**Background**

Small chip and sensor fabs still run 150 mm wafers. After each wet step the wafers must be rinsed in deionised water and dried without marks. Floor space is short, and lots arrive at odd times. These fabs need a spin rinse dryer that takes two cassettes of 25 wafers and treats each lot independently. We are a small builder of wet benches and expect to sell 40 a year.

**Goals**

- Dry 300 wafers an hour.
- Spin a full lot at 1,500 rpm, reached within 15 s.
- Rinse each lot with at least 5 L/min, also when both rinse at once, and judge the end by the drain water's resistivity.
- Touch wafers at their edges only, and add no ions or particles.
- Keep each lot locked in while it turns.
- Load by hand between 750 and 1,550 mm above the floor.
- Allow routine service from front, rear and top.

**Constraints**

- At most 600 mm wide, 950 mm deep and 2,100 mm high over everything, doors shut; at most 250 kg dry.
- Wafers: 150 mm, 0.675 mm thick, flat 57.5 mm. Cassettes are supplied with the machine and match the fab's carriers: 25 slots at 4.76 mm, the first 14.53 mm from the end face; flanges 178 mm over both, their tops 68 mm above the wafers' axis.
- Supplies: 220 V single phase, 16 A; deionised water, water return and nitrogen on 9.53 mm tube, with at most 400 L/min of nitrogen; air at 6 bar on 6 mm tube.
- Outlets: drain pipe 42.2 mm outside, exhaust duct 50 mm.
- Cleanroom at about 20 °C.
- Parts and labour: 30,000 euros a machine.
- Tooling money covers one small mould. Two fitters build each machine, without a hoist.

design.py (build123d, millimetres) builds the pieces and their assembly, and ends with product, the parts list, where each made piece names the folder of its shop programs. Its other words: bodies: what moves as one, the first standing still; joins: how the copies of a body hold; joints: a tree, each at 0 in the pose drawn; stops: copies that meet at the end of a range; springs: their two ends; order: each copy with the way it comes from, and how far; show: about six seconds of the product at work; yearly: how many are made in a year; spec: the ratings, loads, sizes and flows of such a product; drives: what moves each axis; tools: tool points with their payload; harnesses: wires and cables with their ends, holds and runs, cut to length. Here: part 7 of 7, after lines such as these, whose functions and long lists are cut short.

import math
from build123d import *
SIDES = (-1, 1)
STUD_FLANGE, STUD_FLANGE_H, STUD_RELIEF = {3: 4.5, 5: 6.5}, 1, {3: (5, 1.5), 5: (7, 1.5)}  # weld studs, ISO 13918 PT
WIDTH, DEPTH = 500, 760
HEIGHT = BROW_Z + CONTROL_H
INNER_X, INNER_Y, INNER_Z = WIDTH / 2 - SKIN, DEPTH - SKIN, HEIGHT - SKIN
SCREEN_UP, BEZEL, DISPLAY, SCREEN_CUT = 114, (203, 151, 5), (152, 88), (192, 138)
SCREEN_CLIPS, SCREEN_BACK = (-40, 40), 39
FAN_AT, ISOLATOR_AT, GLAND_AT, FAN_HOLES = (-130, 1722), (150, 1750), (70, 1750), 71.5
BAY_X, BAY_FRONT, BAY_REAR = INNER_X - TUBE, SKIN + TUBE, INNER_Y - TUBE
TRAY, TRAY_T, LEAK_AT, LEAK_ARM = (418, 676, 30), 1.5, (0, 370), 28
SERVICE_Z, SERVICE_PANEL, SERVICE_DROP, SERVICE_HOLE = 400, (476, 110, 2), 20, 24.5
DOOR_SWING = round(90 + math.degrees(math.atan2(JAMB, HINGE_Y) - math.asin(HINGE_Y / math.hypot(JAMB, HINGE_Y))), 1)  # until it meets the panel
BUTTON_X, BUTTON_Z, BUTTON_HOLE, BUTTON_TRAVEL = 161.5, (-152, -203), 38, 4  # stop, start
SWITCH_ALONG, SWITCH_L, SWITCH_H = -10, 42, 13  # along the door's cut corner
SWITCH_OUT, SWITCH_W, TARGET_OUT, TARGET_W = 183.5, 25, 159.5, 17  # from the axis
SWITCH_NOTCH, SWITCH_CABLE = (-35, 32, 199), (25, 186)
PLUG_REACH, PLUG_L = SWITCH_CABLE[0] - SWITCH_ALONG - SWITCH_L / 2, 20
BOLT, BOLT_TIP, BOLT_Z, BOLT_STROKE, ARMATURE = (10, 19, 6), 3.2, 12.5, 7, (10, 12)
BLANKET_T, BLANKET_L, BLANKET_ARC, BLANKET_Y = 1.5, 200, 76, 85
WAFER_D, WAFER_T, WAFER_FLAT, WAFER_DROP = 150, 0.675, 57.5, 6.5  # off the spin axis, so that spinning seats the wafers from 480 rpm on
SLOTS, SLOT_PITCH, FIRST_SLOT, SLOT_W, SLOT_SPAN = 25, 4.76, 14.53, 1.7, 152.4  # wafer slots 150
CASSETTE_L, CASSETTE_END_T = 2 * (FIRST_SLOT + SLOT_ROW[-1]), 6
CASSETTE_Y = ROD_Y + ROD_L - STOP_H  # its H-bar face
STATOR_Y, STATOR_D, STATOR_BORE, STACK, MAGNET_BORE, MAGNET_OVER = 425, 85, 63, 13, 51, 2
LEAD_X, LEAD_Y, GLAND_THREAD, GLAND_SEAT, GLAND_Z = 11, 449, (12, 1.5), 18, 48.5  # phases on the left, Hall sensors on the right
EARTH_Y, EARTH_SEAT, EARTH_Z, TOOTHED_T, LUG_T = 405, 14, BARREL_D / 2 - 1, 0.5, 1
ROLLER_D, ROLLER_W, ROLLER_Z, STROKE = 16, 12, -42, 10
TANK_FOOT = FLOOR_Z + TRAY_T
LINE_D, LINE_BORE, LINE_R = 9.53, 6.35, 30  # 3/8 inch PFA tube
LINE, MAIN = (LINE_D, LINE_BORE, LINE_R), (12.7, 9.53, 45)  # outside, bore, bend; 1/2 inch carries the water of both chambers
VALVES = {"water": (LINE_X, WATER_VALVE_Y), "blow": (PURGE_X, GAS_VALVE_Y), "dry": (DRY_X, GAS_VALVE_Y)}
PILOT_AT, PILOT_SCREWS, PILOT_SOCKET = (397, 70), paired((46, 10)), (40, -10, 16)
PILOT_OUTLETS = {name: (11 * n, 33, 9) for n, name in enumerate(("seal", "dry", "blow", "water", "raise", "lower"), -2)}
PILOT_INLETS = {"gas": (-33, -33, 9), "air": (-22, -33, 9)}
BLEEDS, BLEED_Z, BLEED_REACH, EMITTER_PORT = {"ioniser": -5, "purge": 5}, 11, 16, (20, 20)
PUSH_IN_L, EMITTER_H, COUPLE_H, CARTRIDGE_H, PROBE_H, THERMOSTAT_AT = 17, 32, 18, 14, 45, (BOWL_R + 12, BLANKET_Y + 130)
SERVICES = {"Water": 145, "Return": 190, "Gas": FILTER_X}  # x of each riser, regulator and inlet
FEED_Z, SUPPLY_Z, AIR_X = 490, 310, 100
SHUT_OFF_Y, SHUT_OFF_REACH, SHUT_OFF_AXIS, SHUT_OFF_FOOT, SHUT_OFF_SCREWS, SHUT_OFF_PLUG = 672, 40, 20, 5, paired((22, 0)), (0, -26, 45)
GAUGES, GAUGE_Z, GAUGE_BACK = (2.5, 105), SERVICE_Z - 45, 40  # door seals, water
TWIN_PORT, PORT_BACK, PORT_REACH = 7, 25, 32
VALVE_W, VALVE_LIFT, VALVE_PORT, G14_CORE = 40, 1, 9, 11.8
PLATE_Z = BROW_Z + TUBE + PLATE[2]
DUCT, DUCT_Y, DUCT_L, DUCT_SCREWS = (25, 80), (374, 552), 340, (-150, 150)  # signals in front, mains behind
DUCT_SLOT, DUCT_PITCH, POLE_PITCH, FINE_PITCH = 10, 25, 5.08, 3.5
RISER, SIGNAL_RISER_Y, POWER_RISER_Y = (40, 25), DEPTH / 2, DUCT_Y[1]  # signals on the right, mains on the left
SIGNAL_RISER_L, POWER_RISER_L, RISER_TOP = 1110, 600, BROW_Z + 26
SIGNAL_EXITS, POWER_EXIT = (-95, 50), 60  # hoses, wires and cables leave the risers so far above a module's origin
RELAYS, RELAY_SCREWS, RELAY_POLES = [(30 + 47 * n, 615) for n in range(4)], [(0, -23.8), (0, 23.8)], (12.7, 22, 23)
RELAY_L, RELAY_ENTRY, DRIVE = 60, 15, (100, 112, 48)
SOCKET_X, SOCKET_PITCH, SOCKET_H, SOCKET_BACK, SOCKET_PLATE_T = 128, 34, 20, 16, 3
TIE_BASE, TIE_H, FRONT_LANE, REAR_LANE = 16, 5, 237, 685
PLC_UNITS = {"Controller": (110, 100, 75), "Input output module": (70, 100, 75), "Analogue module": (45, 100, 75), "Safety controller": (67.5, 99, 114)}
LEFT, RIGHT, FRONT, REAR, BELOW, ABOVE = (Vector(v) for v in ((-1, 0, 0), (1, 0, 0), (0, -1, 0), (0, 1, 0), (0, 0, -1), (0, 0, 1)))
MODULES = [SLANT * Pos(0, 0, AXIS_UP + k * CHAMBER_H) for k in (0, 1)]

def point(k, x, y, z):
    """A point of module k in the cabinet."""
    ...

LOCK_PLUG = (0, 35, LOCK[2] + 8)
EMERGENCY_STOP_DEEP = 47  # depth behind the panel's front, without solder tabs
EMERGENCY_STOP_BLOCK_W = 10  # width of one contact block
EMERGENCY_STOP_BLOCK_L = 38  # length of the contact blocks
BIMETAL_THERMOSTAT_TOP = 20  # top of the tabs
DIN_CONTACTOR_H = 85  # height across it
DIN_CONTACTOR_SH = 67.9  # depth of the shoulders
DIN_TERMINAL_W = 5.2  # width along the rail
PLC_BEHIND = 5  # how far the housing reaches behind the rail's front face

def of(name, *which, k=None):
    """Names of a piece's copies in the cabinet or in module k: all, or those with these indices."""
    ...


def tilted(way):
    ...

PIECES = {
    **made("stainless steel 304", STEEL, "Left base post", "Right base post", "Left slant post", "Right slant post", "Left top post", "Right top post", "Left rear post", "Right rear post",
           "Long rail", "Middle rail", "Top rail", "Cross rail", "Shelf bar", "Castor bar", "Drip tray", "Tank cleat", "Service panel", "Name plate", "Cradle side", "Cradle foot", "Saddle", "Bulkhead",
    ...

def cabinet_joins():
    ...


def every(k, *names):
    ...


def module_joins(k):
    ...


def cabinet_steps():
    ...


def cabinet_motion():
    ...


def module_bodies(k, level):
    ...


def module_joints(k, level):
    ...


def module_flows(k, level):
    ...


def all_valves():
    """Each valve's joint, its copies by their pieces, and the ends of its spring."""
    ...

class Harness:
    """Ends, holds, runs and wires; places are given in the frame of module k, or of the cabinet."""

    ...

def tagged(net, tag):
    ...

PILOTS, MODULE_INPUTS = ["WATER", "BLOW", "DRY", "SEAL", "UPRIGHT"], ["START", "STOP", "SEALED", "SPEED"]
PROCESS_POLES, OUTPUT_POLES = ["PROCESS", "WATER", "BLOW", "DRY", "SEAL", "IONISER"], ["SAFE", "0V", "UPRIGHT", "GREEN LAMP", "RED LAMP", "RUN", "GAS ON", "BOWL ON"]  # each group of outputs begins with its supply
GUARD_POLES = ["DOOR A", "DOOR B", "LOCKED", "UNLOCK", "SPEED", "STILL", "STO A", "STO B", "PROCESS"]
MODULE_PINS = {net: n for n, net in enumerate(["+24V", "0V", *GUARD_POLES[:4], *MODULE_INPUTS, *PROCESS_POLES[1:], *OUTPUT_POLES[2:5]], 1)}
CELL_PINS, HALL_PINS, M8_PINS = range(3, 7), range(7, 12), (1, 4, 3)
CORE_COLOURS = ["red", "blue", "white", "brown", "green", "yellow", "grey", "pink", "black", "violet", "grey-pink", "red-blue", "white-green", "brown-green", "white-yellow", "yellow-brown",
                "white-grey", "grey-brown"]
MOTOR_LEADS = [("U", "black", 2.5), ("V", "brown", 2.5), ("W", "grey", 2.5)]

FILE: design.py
CABLES = {
    "cord": ("3x2.5 mains cable", 10.5, [("L", "brown", 11), ("N", "blue", 11), ("PE", "green-yellow", 0)]),
    "motor": ("4x0.75 screened motor cable", 6.9, [*MOTOR_LEADS, ("PE", "green-yellow", 0)]),
    "halls": ("5x0.14 screened cable", 4.7, [("HALL+", "red", 0.03), ("HALL-", "blue", 0.03), ("HALL A", "white", 0.01), ("HALL B", "pink", 0.01), ("HALL C", "violet", 0.01)]),
    "shut-off": ("2x0.34 cable", 4.2, [("SHUT-OFF", "brown", 0.35), ("0V", "blue", 0.35)]),
    "heaters": ("5x1 cable", 7.7, [("GAS HEAT", "brown", 1.7), ("N", "blue", 1.7), ("BOWL HEAT", "black", 1.3), ("N", "grey", 1.3), ("PE", "green-yellow", 0)]),
    "controls": ("18x0.25 cable", 8.7, [(net, colour, 0.5 if n < 3 else 0.2 if net == "UNLOCK" else 0.08) for (net, n), colour in zip(MODULE_PINS.items(), CORE_COLOURS)]),
    "couple": ("2x0.22 PTFE thermocouple cable type K", 2.6, [("TC+", "green", 0.001), ("TC-", "white", 0.001)]),
    "cell": ("4x0.14 screened cable", 4, [("CELL A", "white", 0.001), ("CELL B", "brown", 0.001), ("PT A", "green", 0.001), ("PT B", "yellow", 0.001)]),
    "sensor": ("3x0.25 cable", 4, [("+24V", "brown", 0.03), ("SIGNAL", "black", 0.01), ("0V", "blue", 0.03)]),
    "tower": ("5x0.25 cable", 5.2, [("GREEN", "brown", 0.04), ("AMBER", "white", 0.04), ("0V", "blue", 0.16), ("RED", "black", 0.04), ("SOUNDER", "grey", 0.04)]),
    "stop": ("4x0.25 cable", 4.8, [("S11", "brown", 0.03), ("S12", "white", 0.03), ("S21", "blue", 0.03), ("S22", "black", 0.03)]),
    "network": ("Cat6 patch cable", 5, []), "hose": ("PU hose 4x2.5", 4, []), "feed hose": ("PU hose 6x4", 6, []), "clean hose": ("PFA hose 4x2.5", 4, []),
}
PLUS, MINUS, SIGNAL = "AWG22 red", "AWG22 blue", "AWG24 white"


def module_signals(k, level):
    """Buttons, lock, sensors and pilots, from the two sockets on the right; the nitrogen hose to the door seal goes with them."""
    h = Harness(f"{level} signals", "Switch screw", k)
    for name, n in (("sensors", 2), ("controls", 3)):
        h.end(name, "Panel socket", n, "solder", (0, 0, -SOCKET_BACK), BELOW, REAR, pitch=1)
    for n, name in enumerate(("stop", "start")):
        h.end(name, "Button contacts", n, "ferrule", (0, 0, -36), BELOW, RIGHT, pitch=5)
    h.end("door", "Door switch", 0, "M8 4", (SWITCH_L / 2 + PLUG_REACH, SWITCH_CABLE[1] - SWITCH_OUT, SWITCH_H / 2 - PLUG_L), BELOW, drawn=of("Switch plug", k=k)[0], fitted_in_place=True)
    h.end("ioniser", "Static eliminator", 0, "lead", (0, 0, EMITTER_H), ABOVE, RIGHT, pitch=1.6)
    h.end("couple", "Thermocouple", 0, "lead", (0, 0, COUPLE_H), ABOVE, REAR, pitch=1.2)
    h.end("cell", "Resistivity probe", 0, "lead", (0, 0, PROBE_H), ABOVE, REAR, pitch=1.2)
    h.end("pilots", "Pilot manifold", 0, "M12 8", PILOT_SOCKET, RIGHT)
    h.form["ends"]["speed"] = {"board": of("Speed board", k=k)[0], "ref": "J1"}
    h.end("lock", "Guard lock", 0, "M8 4", LOCK_PLUG, ABOVE, keyed="cut to reach only the lock")
    h.end("seal port", "Pilot manifold", 0, "fitting", PILOT_OUTLETS["seal"], REAR)
    h.end("seal", "Push-in fitting", 1, "fitting", (0, 0, PUSH_IN_L), ABOVE)
    h.cable("hose", "seal port", "seal")
    h.inline("splice", "splice", (120, 375, -200), REAR)
    h.ties({"sill front": 6, "sill rear": 6, "tail": 7, "right flank": 6, "right deck": 6, "right shell front": 4, "right shell rear": 4, "crown": 3.5,
            "right back": 7, "left back": 7, "left shell front": 4, "left shell rear": 4, "deck tail": 3.5, "deck front": 3, "ridge": 3.5})
    for name, at, along in (("rear", (124, 459, -185), REAR), ("middle", (126, 405, -182), REAR), ("front", (116, 345, -200), REAR), ("buttons", (150, 120, -165), REAR), ("window", (122, 497, 15), ABOVE),
                            ("corner", (122, 322, 65), ABOVE), ("shoulder", (122, 305, 110), ABOVE), ("inlet", (95, 316, 90), RIGHT), ("outlet", (-95, 315, 90), RIGHT)):
        h.hold(name, at, along)
    h.run("controls", 60, "rear", 60, "middle", 38, "splice", 32, "front", 40, "sill rear", 147, "sill front", 88, "buttons", 47, "stop")
    h.run("buttons", 65, "start")
    h.run("buttons", 140, (170, 135, -95), "lock")
    h.run("sensors", 57, "middle", 69, "cell")
    h.run("rear", 130, "tail", 90, "window", 60, "pilots")
    h.run("window", 70, "deck tail", 125, (50, 575, 38), "speed")
    h.run("front", 130, "right flank", 115, "right deck", 39, "corner", 53, "shoulder", 55, "right shell rear", 130, "right shell front", 135, (149, 45, 114), "door")
    h.run("shoulder", 140, (108, 306, 150), (80, 303, 166), "ridge", 60, "crown", 110, "ioniser")
    h.run("corner", 39, "inlet", 36, "right back", 134, (0, 332, 92), "left back", 36, "outlet", 100, (-128, 303, 100), "left shell rear", 130, "left shell front", 105, "seal")
    h.run("outlet", 90, (-55, 316, 108), "deck front", 135, (-50, 350, 198), "couple")
    h.run("inlet", 160, (135, 316, 100), (132, 345, 138), "seal port")
    for net, wire, n, pins in (("+24V", PLUS, 1, ("door.1", "speed.1", "stop.1", "lock.1", "pilots.7")), ("0V", MINUS, 2, ("door.3", "speed.3", "stop.4", "lock.3", "pilots.6", "ioniser.2"))):
        for pin in (f"controls.{n}", *pins):
            h.chain(net, wire, 0.3, f"splice.{n}", pin)
    h.chain("+24V", PLUS, 0.01, "stop.1", "start.1")
    h.chain("0V", MINUS, 0.02, "stop.4", "start.4")
    pins = {"DOOR A": "door.2", "DOOR B": "door.4", "UNLOCK": "lock.2", "LOCKED": "lock.4", "SEALED": "pilots.8",
            "START": "start.2", "STOP": "stop.2", "SPEED": "speed.2", "IONISER": "ioniser.1", "GREEN LAMP": "start.3", "RED LAMP": "stop.3"}
    for net, pin in (pins | {net: f"pilots.{n}" for n, net in enumerate(PILOTS, 1)}).items():
        h.chain(f"{net} {k + 1}" + ">SPEED" * (net == "SPEED"), SIGNAL, 0.08, f"controls.{MODULE_PINS[net]}", pin)
    h.cable("couple", "sensors", "couple", k + 1)
    h.cable("cell", "cell", "sensors", k + 1, CELL_PINS)
    return h.form


def module_motor(k, level):
    """The stator's phases, through their gland, and the barrel's protective earth, to the front socket on the left."""
    h = Harness(f"{level} motor", "Switch screw", k)
    h.end("drive", "Panel socket", 0, "solder", (0, 0, -SOCKET_BACK), BELOW, REAR, pitch=1.8)
    h.end("motor", "Motor stator", 0, "lead", (LEAD_X, 34, STACK + 5.5), ABOVE, RIGHT, pitch=1.5)
    h.end("earth", "Motor earth screw", 0, "ring M4", (0, 0, -LUG_T), LEFT, ABOVE)
    h.hold("gland", (-LEAD_X, LEAD_Y, GLAND_Z + 11), ABOVE, by=of("Motor gland", k=k)[0])
    h.ties({"motor socket": 5, "inside": 5, "over motor": 5})
    h.run("drive", 60, "motor socket", 130, (-114, 400, -90), (-92, 408, -60), "inside", 150, "over motor", 95, "gland", cover="sleeve")
    h.run("gland", 31, "motor")
    h.run("inside", 130, (-75, 408, 45), "earth")
    h.chain("PE", "0.75 mm2 green-yellow", 0, "drive.4", "earth.1")
    for n, (net, colour, amps) in enumerate(MOTOR_LEADS, 1):
        h.chain(f"{net} {k + 1}", f"AWG20 {colour} PTFE", amps, f"drive.{n}", f"motor.{n}")
    return h.form


def module_halls(k, level):
    """The stator's Hall leads, through a gland of their own and away from the phases, to the front socket on the right."""
    h = Harness(f"{level} halls", "Switch screw", k)
    h.end("sensors", "Panel socket", 2, "solder", (0, -5.5, -SOCKET_BACK), BELOW, RIGHT, pitch=0.8)
    h.end("halls", "Motor stator", 0, "lead", (-LEAD_X, 34, STACK + 5.5), ABOVE, RIGHT, pitch=1)
    h.hold("gland", (LEAD_X, LEAD_Y, GLAND_Z + 11), ABOVE, by=of("Motor gland", 1, k=k)[0])
    h.ties({"hall socket": 3.5, "hall inside": 3.5, "hall lead": 3.5})
    h.run("sensors", 85, (118, 400, -160), "hall socket", 120, (114, 388, -85), (92, 402, -55), "hall inside", 160, (92, 420, 95), "hall lead", 95, "gland", cover="sleeve")
    h.run("gland", 31, "halls")
    for n, (pin, (net, colour, amps)) in enumerate(zip(HALL_PINS, CABLES["halls"][2]), 1):
        h.chain(f"{net} {k + 1}", f"AWG24 {colour} PTFE", amps, f"sensors.{pin}", f"halls.{n}")
    return h.form


def module_heaters(k, level):
    """Gas heater, bowl blankets, and the earths of cradle and heater, from the rear socket on the left."""
    h = Harness(f"{level} heaters", "Switch screw", k)
    h.end("heaters", "Panel socket", 1, "solder", (0, 0, -SOCKET_BACK), BELOW, REAR, pitch=3)
    h.end("cartridge", "Cartridge heater", 0, "lead", (0, 0, CARTRIDGE_H), ABOVE, RIGHT, pitch=3)
    for name, side in (("cut-out in", -1), ("cut-out out", 1)):
        h.end(name, "Cut-out tabs", 0, "spade 6.3", (side * 6, 0, BIMETAL_THERMOSTAT_TOP - 4), ABOVE, REAR)
    for n, hand in enumerate(("left", "right")):
        h.end(f"{hand} blanket", "Blanket heater", n, "lead", (THERMOSTAT_AT[0] - 4, 0, THERMOSTAT_AT[1] - BLANKET_Y + 11), ABOVE, REAR, pitch=3)
    h.end("earth", "Cradle earth stud", 0, "ring M5", (0, 0, STUD_FLANGE_H), LEFT, ABOVE)
    h.end("heater earth", "Heater earth screw", 0, "ring M4", (0, 0, -LUG_T), LEFT, ABOVE)
    h.ties({"left flank": 7, "left deck": 6, "left back top": 4.5, "right back top": 4.5, "blanket lead": 4.5})
    for name, at, along in (("fork", (-122, 425, -135), REAR), ("side", (-120, 330, -20), ABOVE), ("corner", (-120, 334, 75), ABOVE), ("heater", (-125, 375, 185), ABOVE)):
        h.hold(name, at, along)
    h.run("heaters", 110, (-126, 475, -135), "fork", 48, "earth")
    h.run("fork", 130, (-130, 360, -125), "left flank", 65, "side", 52, "left deck", 47, "corner", 125, "heater", 43, "cut-out in")
    h.run("heater", 110, (-100, 385, 225), "cut-out out")
    h.run("heater", 170, (-120, 440, 190), (-95, 475, 155), "cartridge")
    h.run("heater", 37, "heater earth")
    h.run("side", 145, (-158, 310, 5), "left blanket")
    h.run("corner", 100, (-112, 315, 108), "left back top", 125, "right back top", 140, (110, 312, 106), (145, 315, 65), "blanket lead", 105, "right blanket")
    live, neutral = "0.75 mm2 brown silicone", "0.75 mm2 blue silicone"
    h.chain(f"GAS HEAT {k + 1}", live, 1.7, "heaters.1", "cut-out in.1")
    h.chain(f"CARTRIDGE {k + 1}", live, 1.7, "cut-out out.1", "cartridge.1")
    h.chain(f"N {k + 1}", neutral, 1.7, "heaters.2", "cartridge.2")
    for hand in ("left", "right"):
        h.chain(f"BOWL HEAT {k + 1}", live, 0.66, "heaters.3", f"{hand} blanket.1")
        h.chain(f"N {k + 1}", neutral, 0.66, "heaters.4", f"{hand} blanket.2")
    h.chain("PE", "1.5 mm2 green-yellow", 0, "heaters.5", "earth.1")
    h.chain("PE", "1 mm2 green-yellow silicone", 0, "earth.1", "heater earth.1")
    return h.form


def module_air(k, level):
    """Pilot air from the manifold to the three process valves and to both ends of the positioner's cylinder."""
    h = Harness(f"{level} pilot air", "Switch screw", k)
    for n, name in enumerate(("raise", "lower", *VALVES), 2):
        h.end(name, "Push-in fitting", n, "fitting", (0, 0, PUSH_IN_L), ABOVE)
        h.end(f"{name} port", "Pilot manifold", 0, "fitting", PILOT_OUTLETS[name], REAR)
        h.cable("hose", f"{name} port", name)
    h.ties({"raise hose": 4, "lower hose": 4, "crossing": 7})
    h.run("water port", 180, (118, 430, 160), (115, 478, 175), (92, 486, 175), "water")
    h.run("blow port", 140, (120, 402, 190), "crossing", 90, (35, 408, 190), "blow")
    h.run("dry port", 140, (120, 395, 190), "crossing", 150, (-10, 398, 190), "dry")
    h.run("raise port", 300, (150, 440, 125), (155, 490, 95), (92, 512, 75), "raise hose", 150, (70, 560, -90), "raise")
    h.run("lower port", 235, (130, 440, 122), (130, 475, 92), (90, 497, 65), "lower hose", 125, (62, 550, -60), "lower")
    return h.form


def module_bleeds(k, level):
    """Filtered nitrogen, in PFA, to the shaft's labyrinth and through the static eliminator."""
    h = Harness(f"{level} bleeds", "Switch screw", k)
    h.end("purge", "Push-in fitting", 0, "fitting", (0, 0, PUSH_IN_L), ABOVE)
    h.end("ioniser", "Static eliminator", 0, "fitting", (0, *EMITTER_PORT), REAR)
    h.ties({"dry cap": 7})
    for name, x in BLEEDS.items():
        h.end(f"{name} port", "Bleed fitting", 0, "fitting", (x, -BLEED_REACH, BLEED_Z), FRONT)
        h.cable("clean hose", f"{name} port", name)
        h.run(f"{name} port", 143 - x, (-90, 500, 200), "dry cap")
    h.run("dry cap", 280, (-10, 335, 200), (0, 315, 130), "purge")
    h.run("dry cap", 270, (-20, 300, 200), "ioniser")
    return h.form


def cabinet_cord():
    h, (x, z) = Harness("mains cord", "Rear screw", n=-1), GLAND_AT
    h.inline("wall", "open", (x, DEPTH + 75, z - 100), ABOVE)
    h.hold("gland", (x, DEPTH + 15, z), REAR, by="Mains gland-1")
    h.inline("strip", "strip", (x, INNER_Y - 25, z), REAR)
    h.end("isolator", "Isolator contacts", 0, "ferrule", (0, 24, -45), REAR, RIGHT, pitch=14)
    h.end("frame", "Frame earth stud", 0, "ring M5", (0, 0, STUD_FLANGE_H), RIGHT, ABOVE)
    h.cable("cord", "wall", "strip")
    for n, ((net, colour, amps), pin) in enumerate(zip(CABLES["cord"][2], ("isolator.1", "isolator.2", "frame.1")), 1):
        h.chain(net, f"2.5 mm2 {colour}", amps, f"strip.{n}", pin)
    h.run("wall", 133, "gland", 50, "strip", 185, (40, 690, z - 10), (15, 722, z - 70), "frame")
    h.run("strip", 140, (100, 690, z + 45), "isolator", cover="sleeve")
    return h.form


def cabinet_power():
    """220 V: isolator and C16 residual-current breaker; then a C2 breaker for the 24 V supply, and the contactor and a C6 breaker for each chamber's drive and heater relays."""
    h, closed, z = Harness("power", "Plate screw"), {"after": of("Rear screw")[-1]}, PLATE_Z
    x, y, riser = RISER[1] / 2 - BAY_X + 2, POWER_RISER_Y, "Mains duct-1"

    def pair(tag, mm2, amps, *ends):
        for n, (net, colour) in enumerate((("L", "brown"), ("N", "blue")), 1):
            h.chain(tagged(net, tag), f"{mm2} mm2 {colour}", amps, *(f"{end}.{n}" for end in ends))

    h.end("isolator out", "Isolator contacts", 0, "ferrule", (0, -24, -45), FRONT, RIGHT, pitch=14, **closed)
    for n, (name, inlet) in enumerate((("lower", "in"), ("upper", "in"), ("control", "out"), ("main", "in"))):
        breaker = ("Main breaker", 0) if name == "main" else ("Breaker", n)
        h.poles(f"{name} {inlet}", *breaker, REAR, pitch=17.8)
        h.poles(f"{name} {'out' if inlet == 'in' else 'in'}", *breaker, FRONT, pitch=17.8)
    h.poles("contactor in", "Contactor", 0, FRONT, pitch=4.5)
    h.poles("contactor out", "Contactor", 0, REAR, pitch=4.5)
    h.poles("supply", "Power supply", 0, REAR, pitch=3)
    h.poles("earths", "Terminal", 1, REAR, DIN_TERMINAL_W / 2, DIN_TERMINAL_W)
    h.poles("main earths", "Terminal", 5, REAR, 0, DIN_TERMINAL_W)
    h.end("frame", "Frame earth stud", 1, "ring M5", (0, 0, STUD_FLANGE_H), RIGHT, ABOVE)
    for k, level in STACK_LEVELS:
        gas, bowl, drive, strip = (f"{level} {name}" for name in ("gas relay", "bowl relay", "drive", "strip"))
        h.poles(gas, "Heater relay", 2 * k, FRONT, pitch=2 * RELAY_POLES[0])
        h.poles(bowl, "Heater relay", 2 * k + 1, FRONT, pitch=2 * RELAY_POLES[0])
        h.poles(drive, "Motor drive", k, FRONT, 11)
        h.end(f"{level} output", "Motor drive", k, "pluggable 5.08 4", (20, 7 - DRIVE[1] / 2, DRIVE[2] - 12), ABOVE, RIGHT, keyed="coding pins")
        h.end(f"{level} motor", "Panel socket", 0, "M23 8", (0, 0, SOCKET_H), ABOVE, k=k)
        h.end(f"{level} heaters", "Panel socket", 1, "M23 6", (0, 0, SOCKET_H), ABOVE, k=k)
        h.inline(strip, "strip", (x, y, z - 100 + 35 * k), ABOVE)
        h.cable("motor", f"{level} output", f"{level} motor", k + 1)
        h.cable("heaters", strip, f"{level} heaters", k + 1)
        pair(k + 1, 1, 5.3, f"{level} out", drive)
        h.chain(f"L {k + 1}", "1 mm2 brown", 3, f"{drive}.1", f"{gas}.1", f"{bowl}.1")
        h.chain("PE", "1 mm2 green-yellow", 0, f"earths.{k + 3}", f"{drive}.3")
        for n, ((net, colour, amps), pin) in enumerate(zip(CABLES["heaters"][2], (f"{gas}.2", f"{level} out.2", f"{bowl}.2", f"{drive}.2", f"earths.{k + 1}")), 1):
            h.chain(tagged(net, k + 1), f"1 mm2 {colour}", amps, f"{strip}.{n}", pin)
    pair("SWITCHED", 2.5, 11, "isolator out", "main in")
    pair("FUSED", 2.5, 10.6, "main out", "contactor in")
    pair("FUSED", 2.5, 0.4, "main out", "control in")
    pair("SAFE", 2.5, 10.6, "contactor out", "upper in", "lower in")
    pair("CONTROL", 0.75, 0.4, "control out", "supply")
    h.chain("PE", "0.75 mm2 green-yellow", 0, "main earths.1", "supply.3")
    h.chain("PE", "2.5 mm2 green-yellow", 0, "main earths.3", "frame.1")

    h.ties({"inlet": 9, "left": 6})
    leave = MODULES[1].position.Z + POWER_EXIT
    for name, at, along in (("rear", (150, 680, z + 50), RIGHT), ("mouth", (190, 562, z + 25), (1, 1, 0)), ("bridge", (-45, 398, z + 62), RIGHT), ("breakers", (-180, 402, z + 25), RIGHT),
                            ("head", (x, y, z + 5), ABOVE), ("exit", (x, y, leave + 45), ABOVE), ("upper pair", (x, y + 45, leave - 30), (0, -1, 1)),
                            ("foot", (x, y, RISER_TOP - POWER_RISER_L - 20), ABOVE)):
        h.hold(name, at, along)
    h.comb(DUCT_Y[1], 30, {-162.5: {"lower in": 51}, -137.5: {"lower drive": 37}, -112.5: {"upper in": 52}, -87.5: {"control out": 51}, -62.5: {"main in": 53}, -37.5: {"upper drive": 37},
                           -12.5: {"contactor out": 56}, 37.5: {"supply": 52, "lower gas relay": 43}, 62.5: {"earths": 70}, 87.5: {"main earths": 75, "lower bowl relay": 45},
                           137.5: {"upper gas relay": 47}}, duct="Wire duct-2")
    h.run("rear", 105, "inlet", 62, "mouth", 45, "upper gas relay tap")
    h.run("rear", 38, "isolator out")
    h.run("rear", 145, (95, 715, z + 30), "frame")
    h.run("mouth", 31, "upper bowl relay")
    h.run("main out", 39, "bridge", 49, "contactor in")
    h.run("bridge", 63, "control in")
    h.run("upper out", 70, "breakers", 75, "left", 125, (-180, 540, z + 30), "lower in tap", 56, "head")
    h.run("lower out", 31, "breakers")
    h.run("head", 300, (-165, 572, z + 115), "lower output")
    h.run("head", 330, (-120, 565, z + 140), "upper output")
    h.straight("head", "upper strip", "lower strip", "exit", "foot", duct=riser)
    h.run("exit", 91, "upper pair", 125, "upper motor")
    h.run("upper pair", 145, "upper heaters")
    h.run("foot", 240, "lower motor")
    h.run("foot", 240, "lower heaters")
    return h.form


def cabinet_signals():
    """24 V: the controller and its modules, the safety circuit, screen, towers and fan, and all that goes down the right riser, the pilots' supply hoses too."""
    h, closed, z = Harness("signals", "Plate screw"), {"after": of("Rear screw")[-1]}, PLATE_Z
    x, y, riser = BAY_X - RISER[1] / 2 - 2, SIGNAL_RISER_Y, "Riser duct-1"
    for name, out, pole in (("controller", REAR, -6), ("left tower", REAR, 0.5), ("right tower", REAR, 6.5), ("nitrogen in", FRONT, -7.5), ("air in", FRONT, -4.5), ("leak in", FRONT, -1.5)):
        h.poles(name, "Controller", 0, out, pole * POLE_PITCH)
    h.poles("analogue", "Analogue module", 0, FRONT, POLE_PITCH / 2)
    h.poles("monitor", "Resistivity monitor", 0, FRONT)
    for name, out, pole in (("safety", FRONT, 4.5), ("stop in", REAR, 3), ("shut-off out", REAR, 6.5)):
        h.poles(name, "Safety controller", 0, out, pole * FINE_PITCH, FINE_PITCH)
    h.poles("supply", "Power supply", 0, FRONT, pitch=4)
    h.poles("plus", "Fuse terminal", 3, FRONT, 0, DIN_TERMINAL_W)
    h.poles("minus", "Terminal", 10, FRONT, DIN_TERMINAL_W / 2, DIN_TERMINAL_W)
    h.end("coil", "Contactor", 0, "ferrule", (0, -DIN_CONTACTOR_H / 2, DIN_CONTACTOR_SH), FRONT, RIGHT, pitch=POLE_PITCH)
    h.end("fan", "Fan", 0, "spade 2.8", (40, -25, 12), RIGHT, REAR, pitch=8)
    h.end("screen", "Screen housing", 0, "pluggable 5.08 2", (60, 20, -SCREEN_BACK), BELOW, RIGHT, **closed)
    h.end("screen port", "Screen housing", 0, "RJ45", (-40, 55, -SCREEN_BACK), BELOW, RIGHT, **closed)
    h.end("controller port", "Controller", 0, "RJ45", (0, 10, PLC_UNITS["Controller"][2] - PLC_BEHIND), ABOVE, RIGHT)
    h.cable("network", "screen port", "controller port")
    for name, piece, across in (("link", "Controller", 30), ("safety link", "Safety controller", 0)):
        h.end(name, piece, 0, "RJ45", (across, -10, PLC_UNITS[piece][2] - PLC_BEHIND), ABOVE, RIGHT)
    h.cable("network", "link", "safety link")
    h.end("shut-off", "Shut-off valve", 0, "M12 4", SHUT_OFF_PLUG, FRONT)
    h.inline("shut-off out tap", "strip", (x, y, z - 135), ABOVE)
    h.stripped("shut-off", "shut-off out", "shut-off", pins=(4, 3))
    for n, hand in enumerate(("left", "right")):
        h.end(f"{hand} lamps", "Tower body", n, "M12 5", (0, 0, SCREEN_UP), REAR, **closed)
        h.stripped("tower", f"{hand} tower", f"{hand} lamps", n + 1)
    for n, name in enumerate(("nitrogen", "air")):
        h.end(name, "Pressure switch", n, "M8 4", (9, 9, -28), BELOW, keyed="cut to reach only its own switch")
        h.stripped("sensor", f"{name} in", name, name.upper(), M8_PINS)
    h.end("leak", "Leak sensor", 0, "lead", (LEAK_ARM + 18, 0, 7), RIGHT, REAR, pitch=1.3)
    h.stripped("sensor", "leak in", "leak", "LEAK")
    h.inline("stop strip", "strip", (168, 75, 520), REAR)
    h.stripped("stop", "stop in", "stop strip")
    for name, way in (("stop top", REAR), ("stop bottom", FRONT)):
        h.end(name, "Emergency stop contacts", 0, "ferrule", (0, way.Y * EMERGENCY_STOP_BLOCK_L / 2, 8 - EMERGENCY_STOP_DEEP), way, RIGHT, pitch=EMERGENCY_STOP_BLOCK_W)
    for n, ((net, colour, amps), pin) in enumerate(zip(CABLES["stop"][2], ("stop top.1", "stop bottom.1", "stop top.2", "stop bottom.2")), 1):
        h.chain(net, f"0.25 mm2 {colour}", amps, f"stop strip.{n}", pin)
    for k, level in STACK_LEVELS:
        inputs, pilots, outputs, guard, drive, strip = (f"{level} {name}" for name in ("inputs", "pilots", "outputs", "guard", "drive", "strip"))
        h.poles(inputs, "Controller", 0, FRONT, (2 + 4 * k) * POLE_PITCH)
        h.poles(pilots, "Input output module", 0, (REAR, FRONT)[k], -4.5 * FINE_PITCH, FINE_PITCH)
        h.poles(outputs, "Input output module", 0, (REAR, FRONT)[k], 4.5 * FINE_PITCH, FINE_PITCH)
        h.poles(guard, "Safety controller", 0, (REAR, FRONT)[k], -4 * FINE_PITCH, FINE_PITCH)
        h.poles(f"{level} couple", "Analogue module", 0, REAR, 2.5 * SIDES[k] * POLE_PITCH)
        h.poles(f"{level} cell", "Resistivity monitor", 0, REAR, 12 * SIDES[k], POLE_PITCH / 2)
        for name, poles, across in ((drive, 7, 20), (f"{level} halls", 5, -20)):
            h.end(name, "Motor drive", k, f"pluggable 3.81 {poles}", (across, DRIVE[1] / 2 - 10, DRIVE[2]), ABOVE, RIGHT, keyed="coding pins")
        h.cable("halls", f"{level} halls", f"{level} sensors", k + 1, HALL_PINS)
        h.end(f"{level} sensors", "Panel socket", 2, "M23 12", (0, 0, SOCKET_H), ABOVE, k=k)
        h.end(f"{level} controls", "Panel socket", 3, "M23 19", (0, 0, SOCKET_H), ABOVE, k=k)
        h.inline(strip, "strip", (x, y, z - 100 + 35 * k), ABOVE)
        h.cable("controls", strip, f"{level} controls", k + 1)
        h.cable("couple", f"{level} sensors", f"{level} couple", k + 1)
        h.stripped("cell", f"{level} cell", f"{level} sensors", k + 1, CELL_PINS)
        poles = {net: f"{end}.{n}" for end, nets in ((inputs, MODULE_INPUTS), (pilots, PROCESS_POLES), (outputs, OUTPUT_POLES), (guard, GUARD_POLES)) for n, net in enumerate(nets, 1)}
        poles |= {"+24V": f"plus.{k + 4}", "0V": f"minus.{k + 4}"}
        for n, (net, colour, amps) in enumerate(CABLES["controls"][2], 1):
            h.chain(tagged(net, k + 1), f"0.25 mm2 {colour}", amps, f"{strip}.{n}", poles[net])
        for n, name in enumerate(("gas", "bowl"), 2 * k):
            h.poles(f"{level} {name} relay", "Heater relay", n, REAR, pitch=2 * RELAY_POLES[0])
            h.chain(f"{name.upper()} ON {k + 1}", SIGNAL, 0.02, poles[f"{name.upper()} ON"], f"{level} {name} relay.1")
        for net, amps, pin in (("SPEED", 0.01, f"{inputs}.4"), ("STILL", 0.01, f"{drive}.7"), ("STO A", 0.02, f"{drive}.1"), ("STO B", 0.02, f"{drive}.6"), ("PROCESS", 0.2, f"{pilots}.1")):
            h.chain(f"{net} {k + 1}", SIGNAL, amps, poles[net], pin)
        for net, start, end in (("RUN", f"{outputs}.6", f"{drive}.3"), ("READY", f"{drive}.4", f"controller.{k + 4}"), ("SET", f"analogue.{k + 5}", f"{drive}.5"), ("OHMS", f"monitor.{k + 3}", f"analogue.{k + 3}")):
            h.chain(f"{net} {k + 1}", SIGNAL, 0.02, start, end)
        for n, name in enumerate(PILOT_INLETS):
            h.end(f"{level} {name}", "Pilot manifold", 0, "fitting", PILOT_INLETS[name], FRONT, k=k)
            h.end(f"{level} {name} feed", "Small regulator", n, "fitting", (SIDES[k] * TWIN_PORT, PORT_REACH, -PORT_BACK), REAR)
            h.cable("hose", f"{level} {name} feed", f"{level} {name}")
        low, high = (MODULES[k].position.Z + v for v in SIGNAL_EXITS)
        for name, at, along in (("hose exit", (x, y, low - 50), ABOVE), ("hoses", (165, y + (38, 112)[k], low + 10), LEFT),
                                ("exit", (x, y, high + 45), ABOVE), ("pair", (x, y + (40, 55)[k], high - 20), (0, -1, 1))):
            h.hold(f"{level} {name}", at, along)
    for n, (net, rail, colour) in enumerate((("+24V", "plus", "red"), ("0V", "minus", "blue")), 1):
        h.chain(net, f"1 mm2 {colour}", 3.5, f"supply.{n}", f"{rail}.1")
        for pole, amps, *ends in ((2, 1, "controller", "analogue", "monitor"), (3, 0.25, "screen"), (6, 0.1, "fan"), (7, 1.6, "safety")):
            h.chain(net, f"0.5 mm2 {colour}", amps, f"{rail}.{pole}", *(f"{end}.{n}" for end in ends))
    h.chain("0V", MINUS, 0.2, "minus.8", *(f"{level} {name} relay.2" for level in ("upper", "lower") for name in ("bowl", "gas")), "upper drive.2", "lower drive.2")
    h.chain("0V", MINUS, 0.3, "minus.6", "coil.2", "lower outputs.2", "upper outputs.2")
    h.chain("COIL", PLUS, 0.2, "safety.3", "coil.1")
    h.chain("SAFE", PLUS, 0.2, "safety.4", "upper outputs.1", "lower outputs.1", "controller.3")
    for n, (net, pin) in enumerate((("TEST", "coil.3"), ("FEEDBACK", "coil.4"), ("RESET", "controller.6")), 5):
        h.chain(net, SIGNAL, 0.01, f"safety.{n}", pin)

    h.ties({"front right": 15, "front left": 11, "right": 7, "rear right": 7, "rear": 6, "rail rear": 13, "rail front": 13, "bar right": 12, "bar left": 8, "tray": 4})
    h.hold("tube", (SERVICES["Return"] + LINE_D / 2 + 2, y - 30, SUPPLY_Z), REAR, tie="Return inlet tube-1", after="Return inlet tube-1")
    h.hold("feed", (SERVICES["Water"] + MAIN[0] / 2 + 2.1, y + 70, FEED_Z), REAR, tie="Water feed tube-1")
    for name, at, along in (("head", (x, y, z + 5), ABOVE), ("foot", (x, y, RISER_TOP - SIGNAL_RISER_L), ABOVE), ("air fork", (70, 124, 530), RIGHT),
                            ("gas fork", (-15, 124, 530), RIGHT), ("drives", (0, 706, z + 70), RIGHT), ("fan fork", (-55, 708, z + 85), RIGHT)):
        h.hold(name, at, along)
    h.comb(DUCT_Y[0], 40, {-162.5: {"controller": 40}, -112.5: {"left tower": 36}, -87.5: {"right tower": 33}, -37.5: {"lower pilots": 32},
                           -12.5: {"lower outputs": 30, "coil": 70}, 12.5: {"lower couple": 27}, 37.5: {"upper couple": 27, "supply": 41},
                           62.5: {"lower cell": 28}, 87.5: {"upper cell": 29}, 112.5: {"lower guard": 42, "plus": 75}, 137.5: {"stop in": 42, "shut-off out": 46, "minus": 75}}, duct="Wire duct-1")
    h.comb(FRONT_LANE, 11, {-150: {"nitrogen in": 50}, -130: {"air in": 55}, -110: {"leak in": 55}, -85: {"lower inputs": 60, "upper inputs": 45}, -40: {"upper pilots": 45}, -15: {"upper outputs": 44},
                            35: {"analogue": 45}, 80: {"monitor": 37}, 105: {"upper guard": 65, "screen": 130}, 135: {"safety": 65}}, ["front left"])
    h.comb(REAR_LANE, 8, {35: {"lower gas relay": 43}, 82: {"lower bowl relay": 43}, 132: {"upper gas relay": 44}, 176: {"upper bowl relay": 43}}, ["rear"])
    h.run("head", 62, "stop in tap", 185, (185, 340, z + 70), "right lamps")
    h.run("controller tap", 190, (-190, 340, z + 70), "left lamps")
    h.run("screen port", 135, (-80, 290, z + 140), "controller port")
    h.run("link", 290, (-70, 288, z + 150), (90, 288, z + 175), "safety link")
    h.run("head", 110, (190, 345, z + 28), "front right", 88, (182, 248, z + 12), "safety tap")
    h.run("head", 120, (210, 415, z + 28), "right", 145, "rear right", 90, (212, 670, z + 15), "upper bowl relay tap", cover="spiral")
    h.run("lower gas relay tap", 85, "drives", 60, "fan fork", 95, "lower drive")
    h.run("drives", 41, "upper drive")
    h.run("drives", 150, (-42, 704, z + 125), "upper halls")
    h.run("fan fork", 140, "lower halls")
    h.run("fan fork", 60, "fan")
    h.straight("head", "upper strip", "lower strip", "shut-off out tap", "upper exit", "upper hose exit", "lower exit", "lower hose exit", "foot", duct=riser)
    for level, pair, sensors, controls, hoses, gas, air in (("lower", 82, 175, 195, 90, 85, 85), ("upper", 91, 215, 245, 140, 85, 90)):
        h.run(f"{level} exit", pair, f"{level} pair", sensors, f"{level} sensors")
        h.run(f"{level} pair", controls, f"{level} controls")
        h.run(f"{level} hose exit", hoses, f"{level} hoses", gas, f"{level} gas")
        h.run(f"{level} hoses", air, f"{level} air")
    h.run("foot", 250, (200, y, FEED_Z), "tube", 280, (195, 325, 250), "tray", 95, (95, LEAK_AT[1], TANK_FOOT + 20), "leak")
    h.run("foot", 105, (205, 355, 508), "rail rear", 145, "rail front", 155, (200, 105, 522), "bar right", 52, "air fork", 58, "bar left", 32, "gas fork", 150, "nitrogen")
    h.run("rail front", 640, (225, 105, 470), (225, 95, 330), (225, 135, 290), (222, 175, 330), (218, 170, 480), (180, 125, 522), "stop strip", 45, "stop top")  # a loop lets the base panel stand aside
    h.run("foot", 100, "feed", 225, "shut-off")
    h.run("stop strip", 80, "stop bottom")
    for fork, end, length in (("air", "air", 145), ("air", "lower air feed", 135), ("air", "upper air feed", 130), ("gas", "lower gas feed", 125), ("gas", "upper gas feed", 125)):
        h.run(f"{fork} fork", length, end)
    return h.form


def cabinet_hoses():
    """Air from its union and nitrogen from the gas regulator, each to its small regulator and its pressure switch; the gauges' lines."""
    h = Harness("service hoses", "Water inlet tube")
    h.end("air source", "Air union", 0, "fitting", (0, 0, -24), BELOW)
    for n, name in enumerate(("seal", "air")):
        h.end(f"{name} tapping", "Small regulator", n, "fitting", (0, 0, -27 - PORT_REACH), BELOW)
    h.end("water tapping", "Water regulator", 0, "fitting", (-TWIN_PORT, 0, -30), BELOW)
    for n, name in enumerate(("seal", "water")):
        h.end(f"{name} gauge", "Pressure gauge", n, "fitting", (0, 0, -GAUGE_BACK), BELOW)
        h.cable("hose", f"{name} tapping", f"{name} gauge")
        h.run(f"{name} tapping", 120, (GAUGES[n] + 15 * SIDES[n], 135, (SERVICE_Z + GAUGE_Z) / 2), f"{name} gauge")
    for side, name in zip(SIDES, ("gas source", "gas tapping")):
        h.end(name, "Gas regulator", 0, "fitting", (side * TWIN_PORT, 0, -30), BELOW)
    for n, name in enumerate(PILOT_INLETS):
        h.end(f"{name} regulator", "Small regulator", n, "fitting", (0, -PORT_REACH, -PORT_BACK), FRONT)
        h.end(f"{name} switch", "Pressure switch", n, "fitting", (0, 0, -40), BELOW)
        h.cable("feed hose", f"{name} source", f"{name} regulator")
        h.cable("hose", f"{name} tapping", f"{name} switch")
    for name, y in (("rear", 570), ("middle", 440), ("front", 310)):
        h.hold(name, (SERVICES["Water"] - MAIN[0] / 2 - 3, y, SUPPLY_Z), REAR, tie="Water inlet tube-1")
    h.run("air source", 176, (AIR_X + 5, SHUT_OFF_Y, SUPPLY_Z), "rear")
    h.straight("rear", "middle", "front")
    h.run("front", 320, (50, 100, SUPPLY_Z), "air regulator")
    h.run("gas source", 235, (-125, 140, 365), (-50, 90, 325), "gas regulator")
    h.run("air tapping", 110, (58, 130, SERVICE_Z), "air switch")
    h.run("gas tapping", 100, (-101, 125, SERVICE_Z), "gas switch")
    return h.form


STACK_LEVELS = list(enumerate(("lower", "upper")))
CABINET_BODIES, CABINET_JOINTS = cabinet_motion()

product = {
    "name": "Dual-stack spin rinse dryer for 150 mm wafers",
    "yearly": 40,
    "pieces": PIECES,
    "bodies": CABINET_BODIES | module_bodies(0, "lower") | module_bodies(1, "upper"),
    "joins": cabinet_joins() + module_joins(0) + module_joins(1),
    "joints": module_joints(0, "lower") + module_joints(1, "upper") + CABINET_JOINTS,
    "stops": [{"joint": f"{level} door", "at": DOOR_SWING, "between": every(k, "Door") + of("Chamber panel", k)} for k, level in STACK_LEVELS]
    + [{"joint": "lower water valve", "at": lift, "between": pair} for lift, pair in ((0, ["Diaphragm-1", "Valve body-1"]), (VALVE_LIFT, ["Valve piston-1", "Valve cap-1"]))],  # the six valves are alike
    "springs": [{"copy": part["Valve spring"], "from": ["cabinet", top], "to": [joint, foot]} for joint, part, (foot, top) in all_valves()],
    "drives": [drive for k, level in STACK_LEVELS for drive in (
        {"joint": f"{level} rotor", "by": every(k, "Motor stator", "Motor magnet ring"), "rated": 1.4, "peak": 3.9, "speed": 3000 * 6, "brake": False},
        {"joint": f"{level} positioner", "by": every(k, "Cylinder body", "Cylinder rod"), "rated": 150, "peak": 188, "speed": 50, "brake": False},
        {"joint": f"{level} lock", "by": every(k, "Guard lock", "Lock bolt"), "rated": 10, "peak": 15, "speed": 100, "brake": False})]
    + [{"joint": joint, "by": [part["Valve cylinder"], part["Valve piston"]], "rated": 297, "peak": 356, "speed": 30, "brake": False} for joint, part, _ in all_valves()],
    "tools": [{"on": every(k, "Rotor back")[0], "at": list(point(k, 0, CASSETTE_Y - CASSETTE_L / 2, -WAFER_DROP)), "payload_kg": 1.7} for k in (0, 1)],
    # Supplies. 220 V 11 A single phase: cord, isolator, C16 30 mA breaker, contactor, then a C6 breaker for each chamber: its drive 2.3 A, and a relay each for gas heater 1.7 A and blankets 1.3 A.
    # 24 V 5 A behind the C2 breaker, in six fused branches: controller, screen, each module, fan, safety controller.
    # The CPU's 14 inputs: buttons, speed boards, pressure switches of supplies and door seals, leak sensor, drives ready, safe supply; 9 of its 10 outputs: the towers' lamps and sounders, and the
    # screen's reset. 22 of the module's 32 channels: pilots, static eliminators, buttons' lamps, drives, heater relays. Analogue: thermocouples, resistivity cells, set speeds.
    # Safety controller: only with both channels of a door shut and its bolt home does it give that drive's two torque enables and the supply of its pilots and ioniser. It releases the bolt only when
    # speed board and drive both report standstill; without power the spring keeps it locked. The emergency stop at once cuts pilots, ionisers and the water inlet and has the drives brake; 6 s later
    # it cuts torque and drops the contactor, whose mirror contact must have closed before a reset counts. A leak shuts the water inlet.
    # Cycle: rinse, blow the water line out, then dry, one after the other: both chambers draw at most 360 L/min of nitrogen. The motor crawls on until the positioner's roller has seated.
    # The load is the rotor's counterweight and a tenth of its inertia: each start is timed by the speed board at a set current, and ends at 200 rpm if the rotor comes up as fast as an empty one.
    "harnesses": [*(harness(k, level) for k, level in STACK_LEVELS for harness in (module_signals, module_motor, module_halls, module_heaters, module_air, module_bleeds)), cabinet_cord(), cabinet_power(), cabinet_signals(), cabinet_hoses()],
    "order": cabinet_steps(),

    "show": [{"move": {f"{level} {joint}": to for _, level in STACK_LEVELS for joint, to in moves.items()}, "seconds": seconds} for moves, seconds in (
        ({"lock": BOLT_STROKE}, 0.3), ({"door": 105}, 0.7), ({"cassette": 280}, 0.7), ({"cassette": 0}, 0.7), ({"door": 0}, 0.7), ({"lock": 0, "start": BUTTON_TRAVEL}, 0.3),
        ({"start": 0, "rotor": 360, "water valve": VALVE_LIFT}, 0.8), ({"rotor": 720, "water valve": 0, "blow valve": VALVE_LIFT}, 0.6), ({"rotor": 1440, "blow valve": 0, "dry valve": VALVE_LIFT}, 0.9),
        ({"dry valve": 0, "positioner": STROKE}, 0.3))],
    "spec": {
        "size": [WIDTH, None, round(HEIGHT)],
        "grams": 200000,
        "wafer": 150, "rpm": 3000, "volts": 220, "watts": 2400, "bar": 2.4, "range_c": [20, 100], "meets": ["deionised water", "N2"],
        "wetted": [copy for k in (0, 1) for copy in every(k, "Bowl shell", "Bowl back", "Trough", "Drain stub", "Rotor ring", "Rotor back", "Support rod", "Guide rod", "Rod sleeve", "Drive plate", "Hub bolt", "Seal housing",
                                                           "Water manifold", "Gas manifold", "Heater body", "Window", "Door seal", "Drain box", "Valve body", "Diaphragm", "Heater core",
                                                           "Cassette comb", "Cassette H-bar", "Cassette end wall", "Cassette handle")],
        "hot": {copy: degrees for k in (0, 1) for name, degrees in (("Blanket heater", 70), ("Cartridge heater", 180), ("Heater body", 120)) for copy in every(k, name)},
        "loads": [{"joint": "lower rotor", "newton_metres": 3.9}, {"in": "Valve cylinder-1", "bar": 6}, *({"in": f"{name}-1", "bar": 4} for name in ("Water manifold", "Heater body", "Valve body"))],
        "flows": [flow for k, level in STACK_LEVELS for flow in module_flows(k, level)],
        "mates": [*([every(k, "Cassette H-bar")[0], "wafer slots 150", list(point(k, 0, CASSETTE_Y - FIRST_SLOT, -WAFER_DROP)), list(tilted(FRONT))] for k in (0, 1)),
                  ["Heater stub-1", "weld end 9.53"]],
    },
}
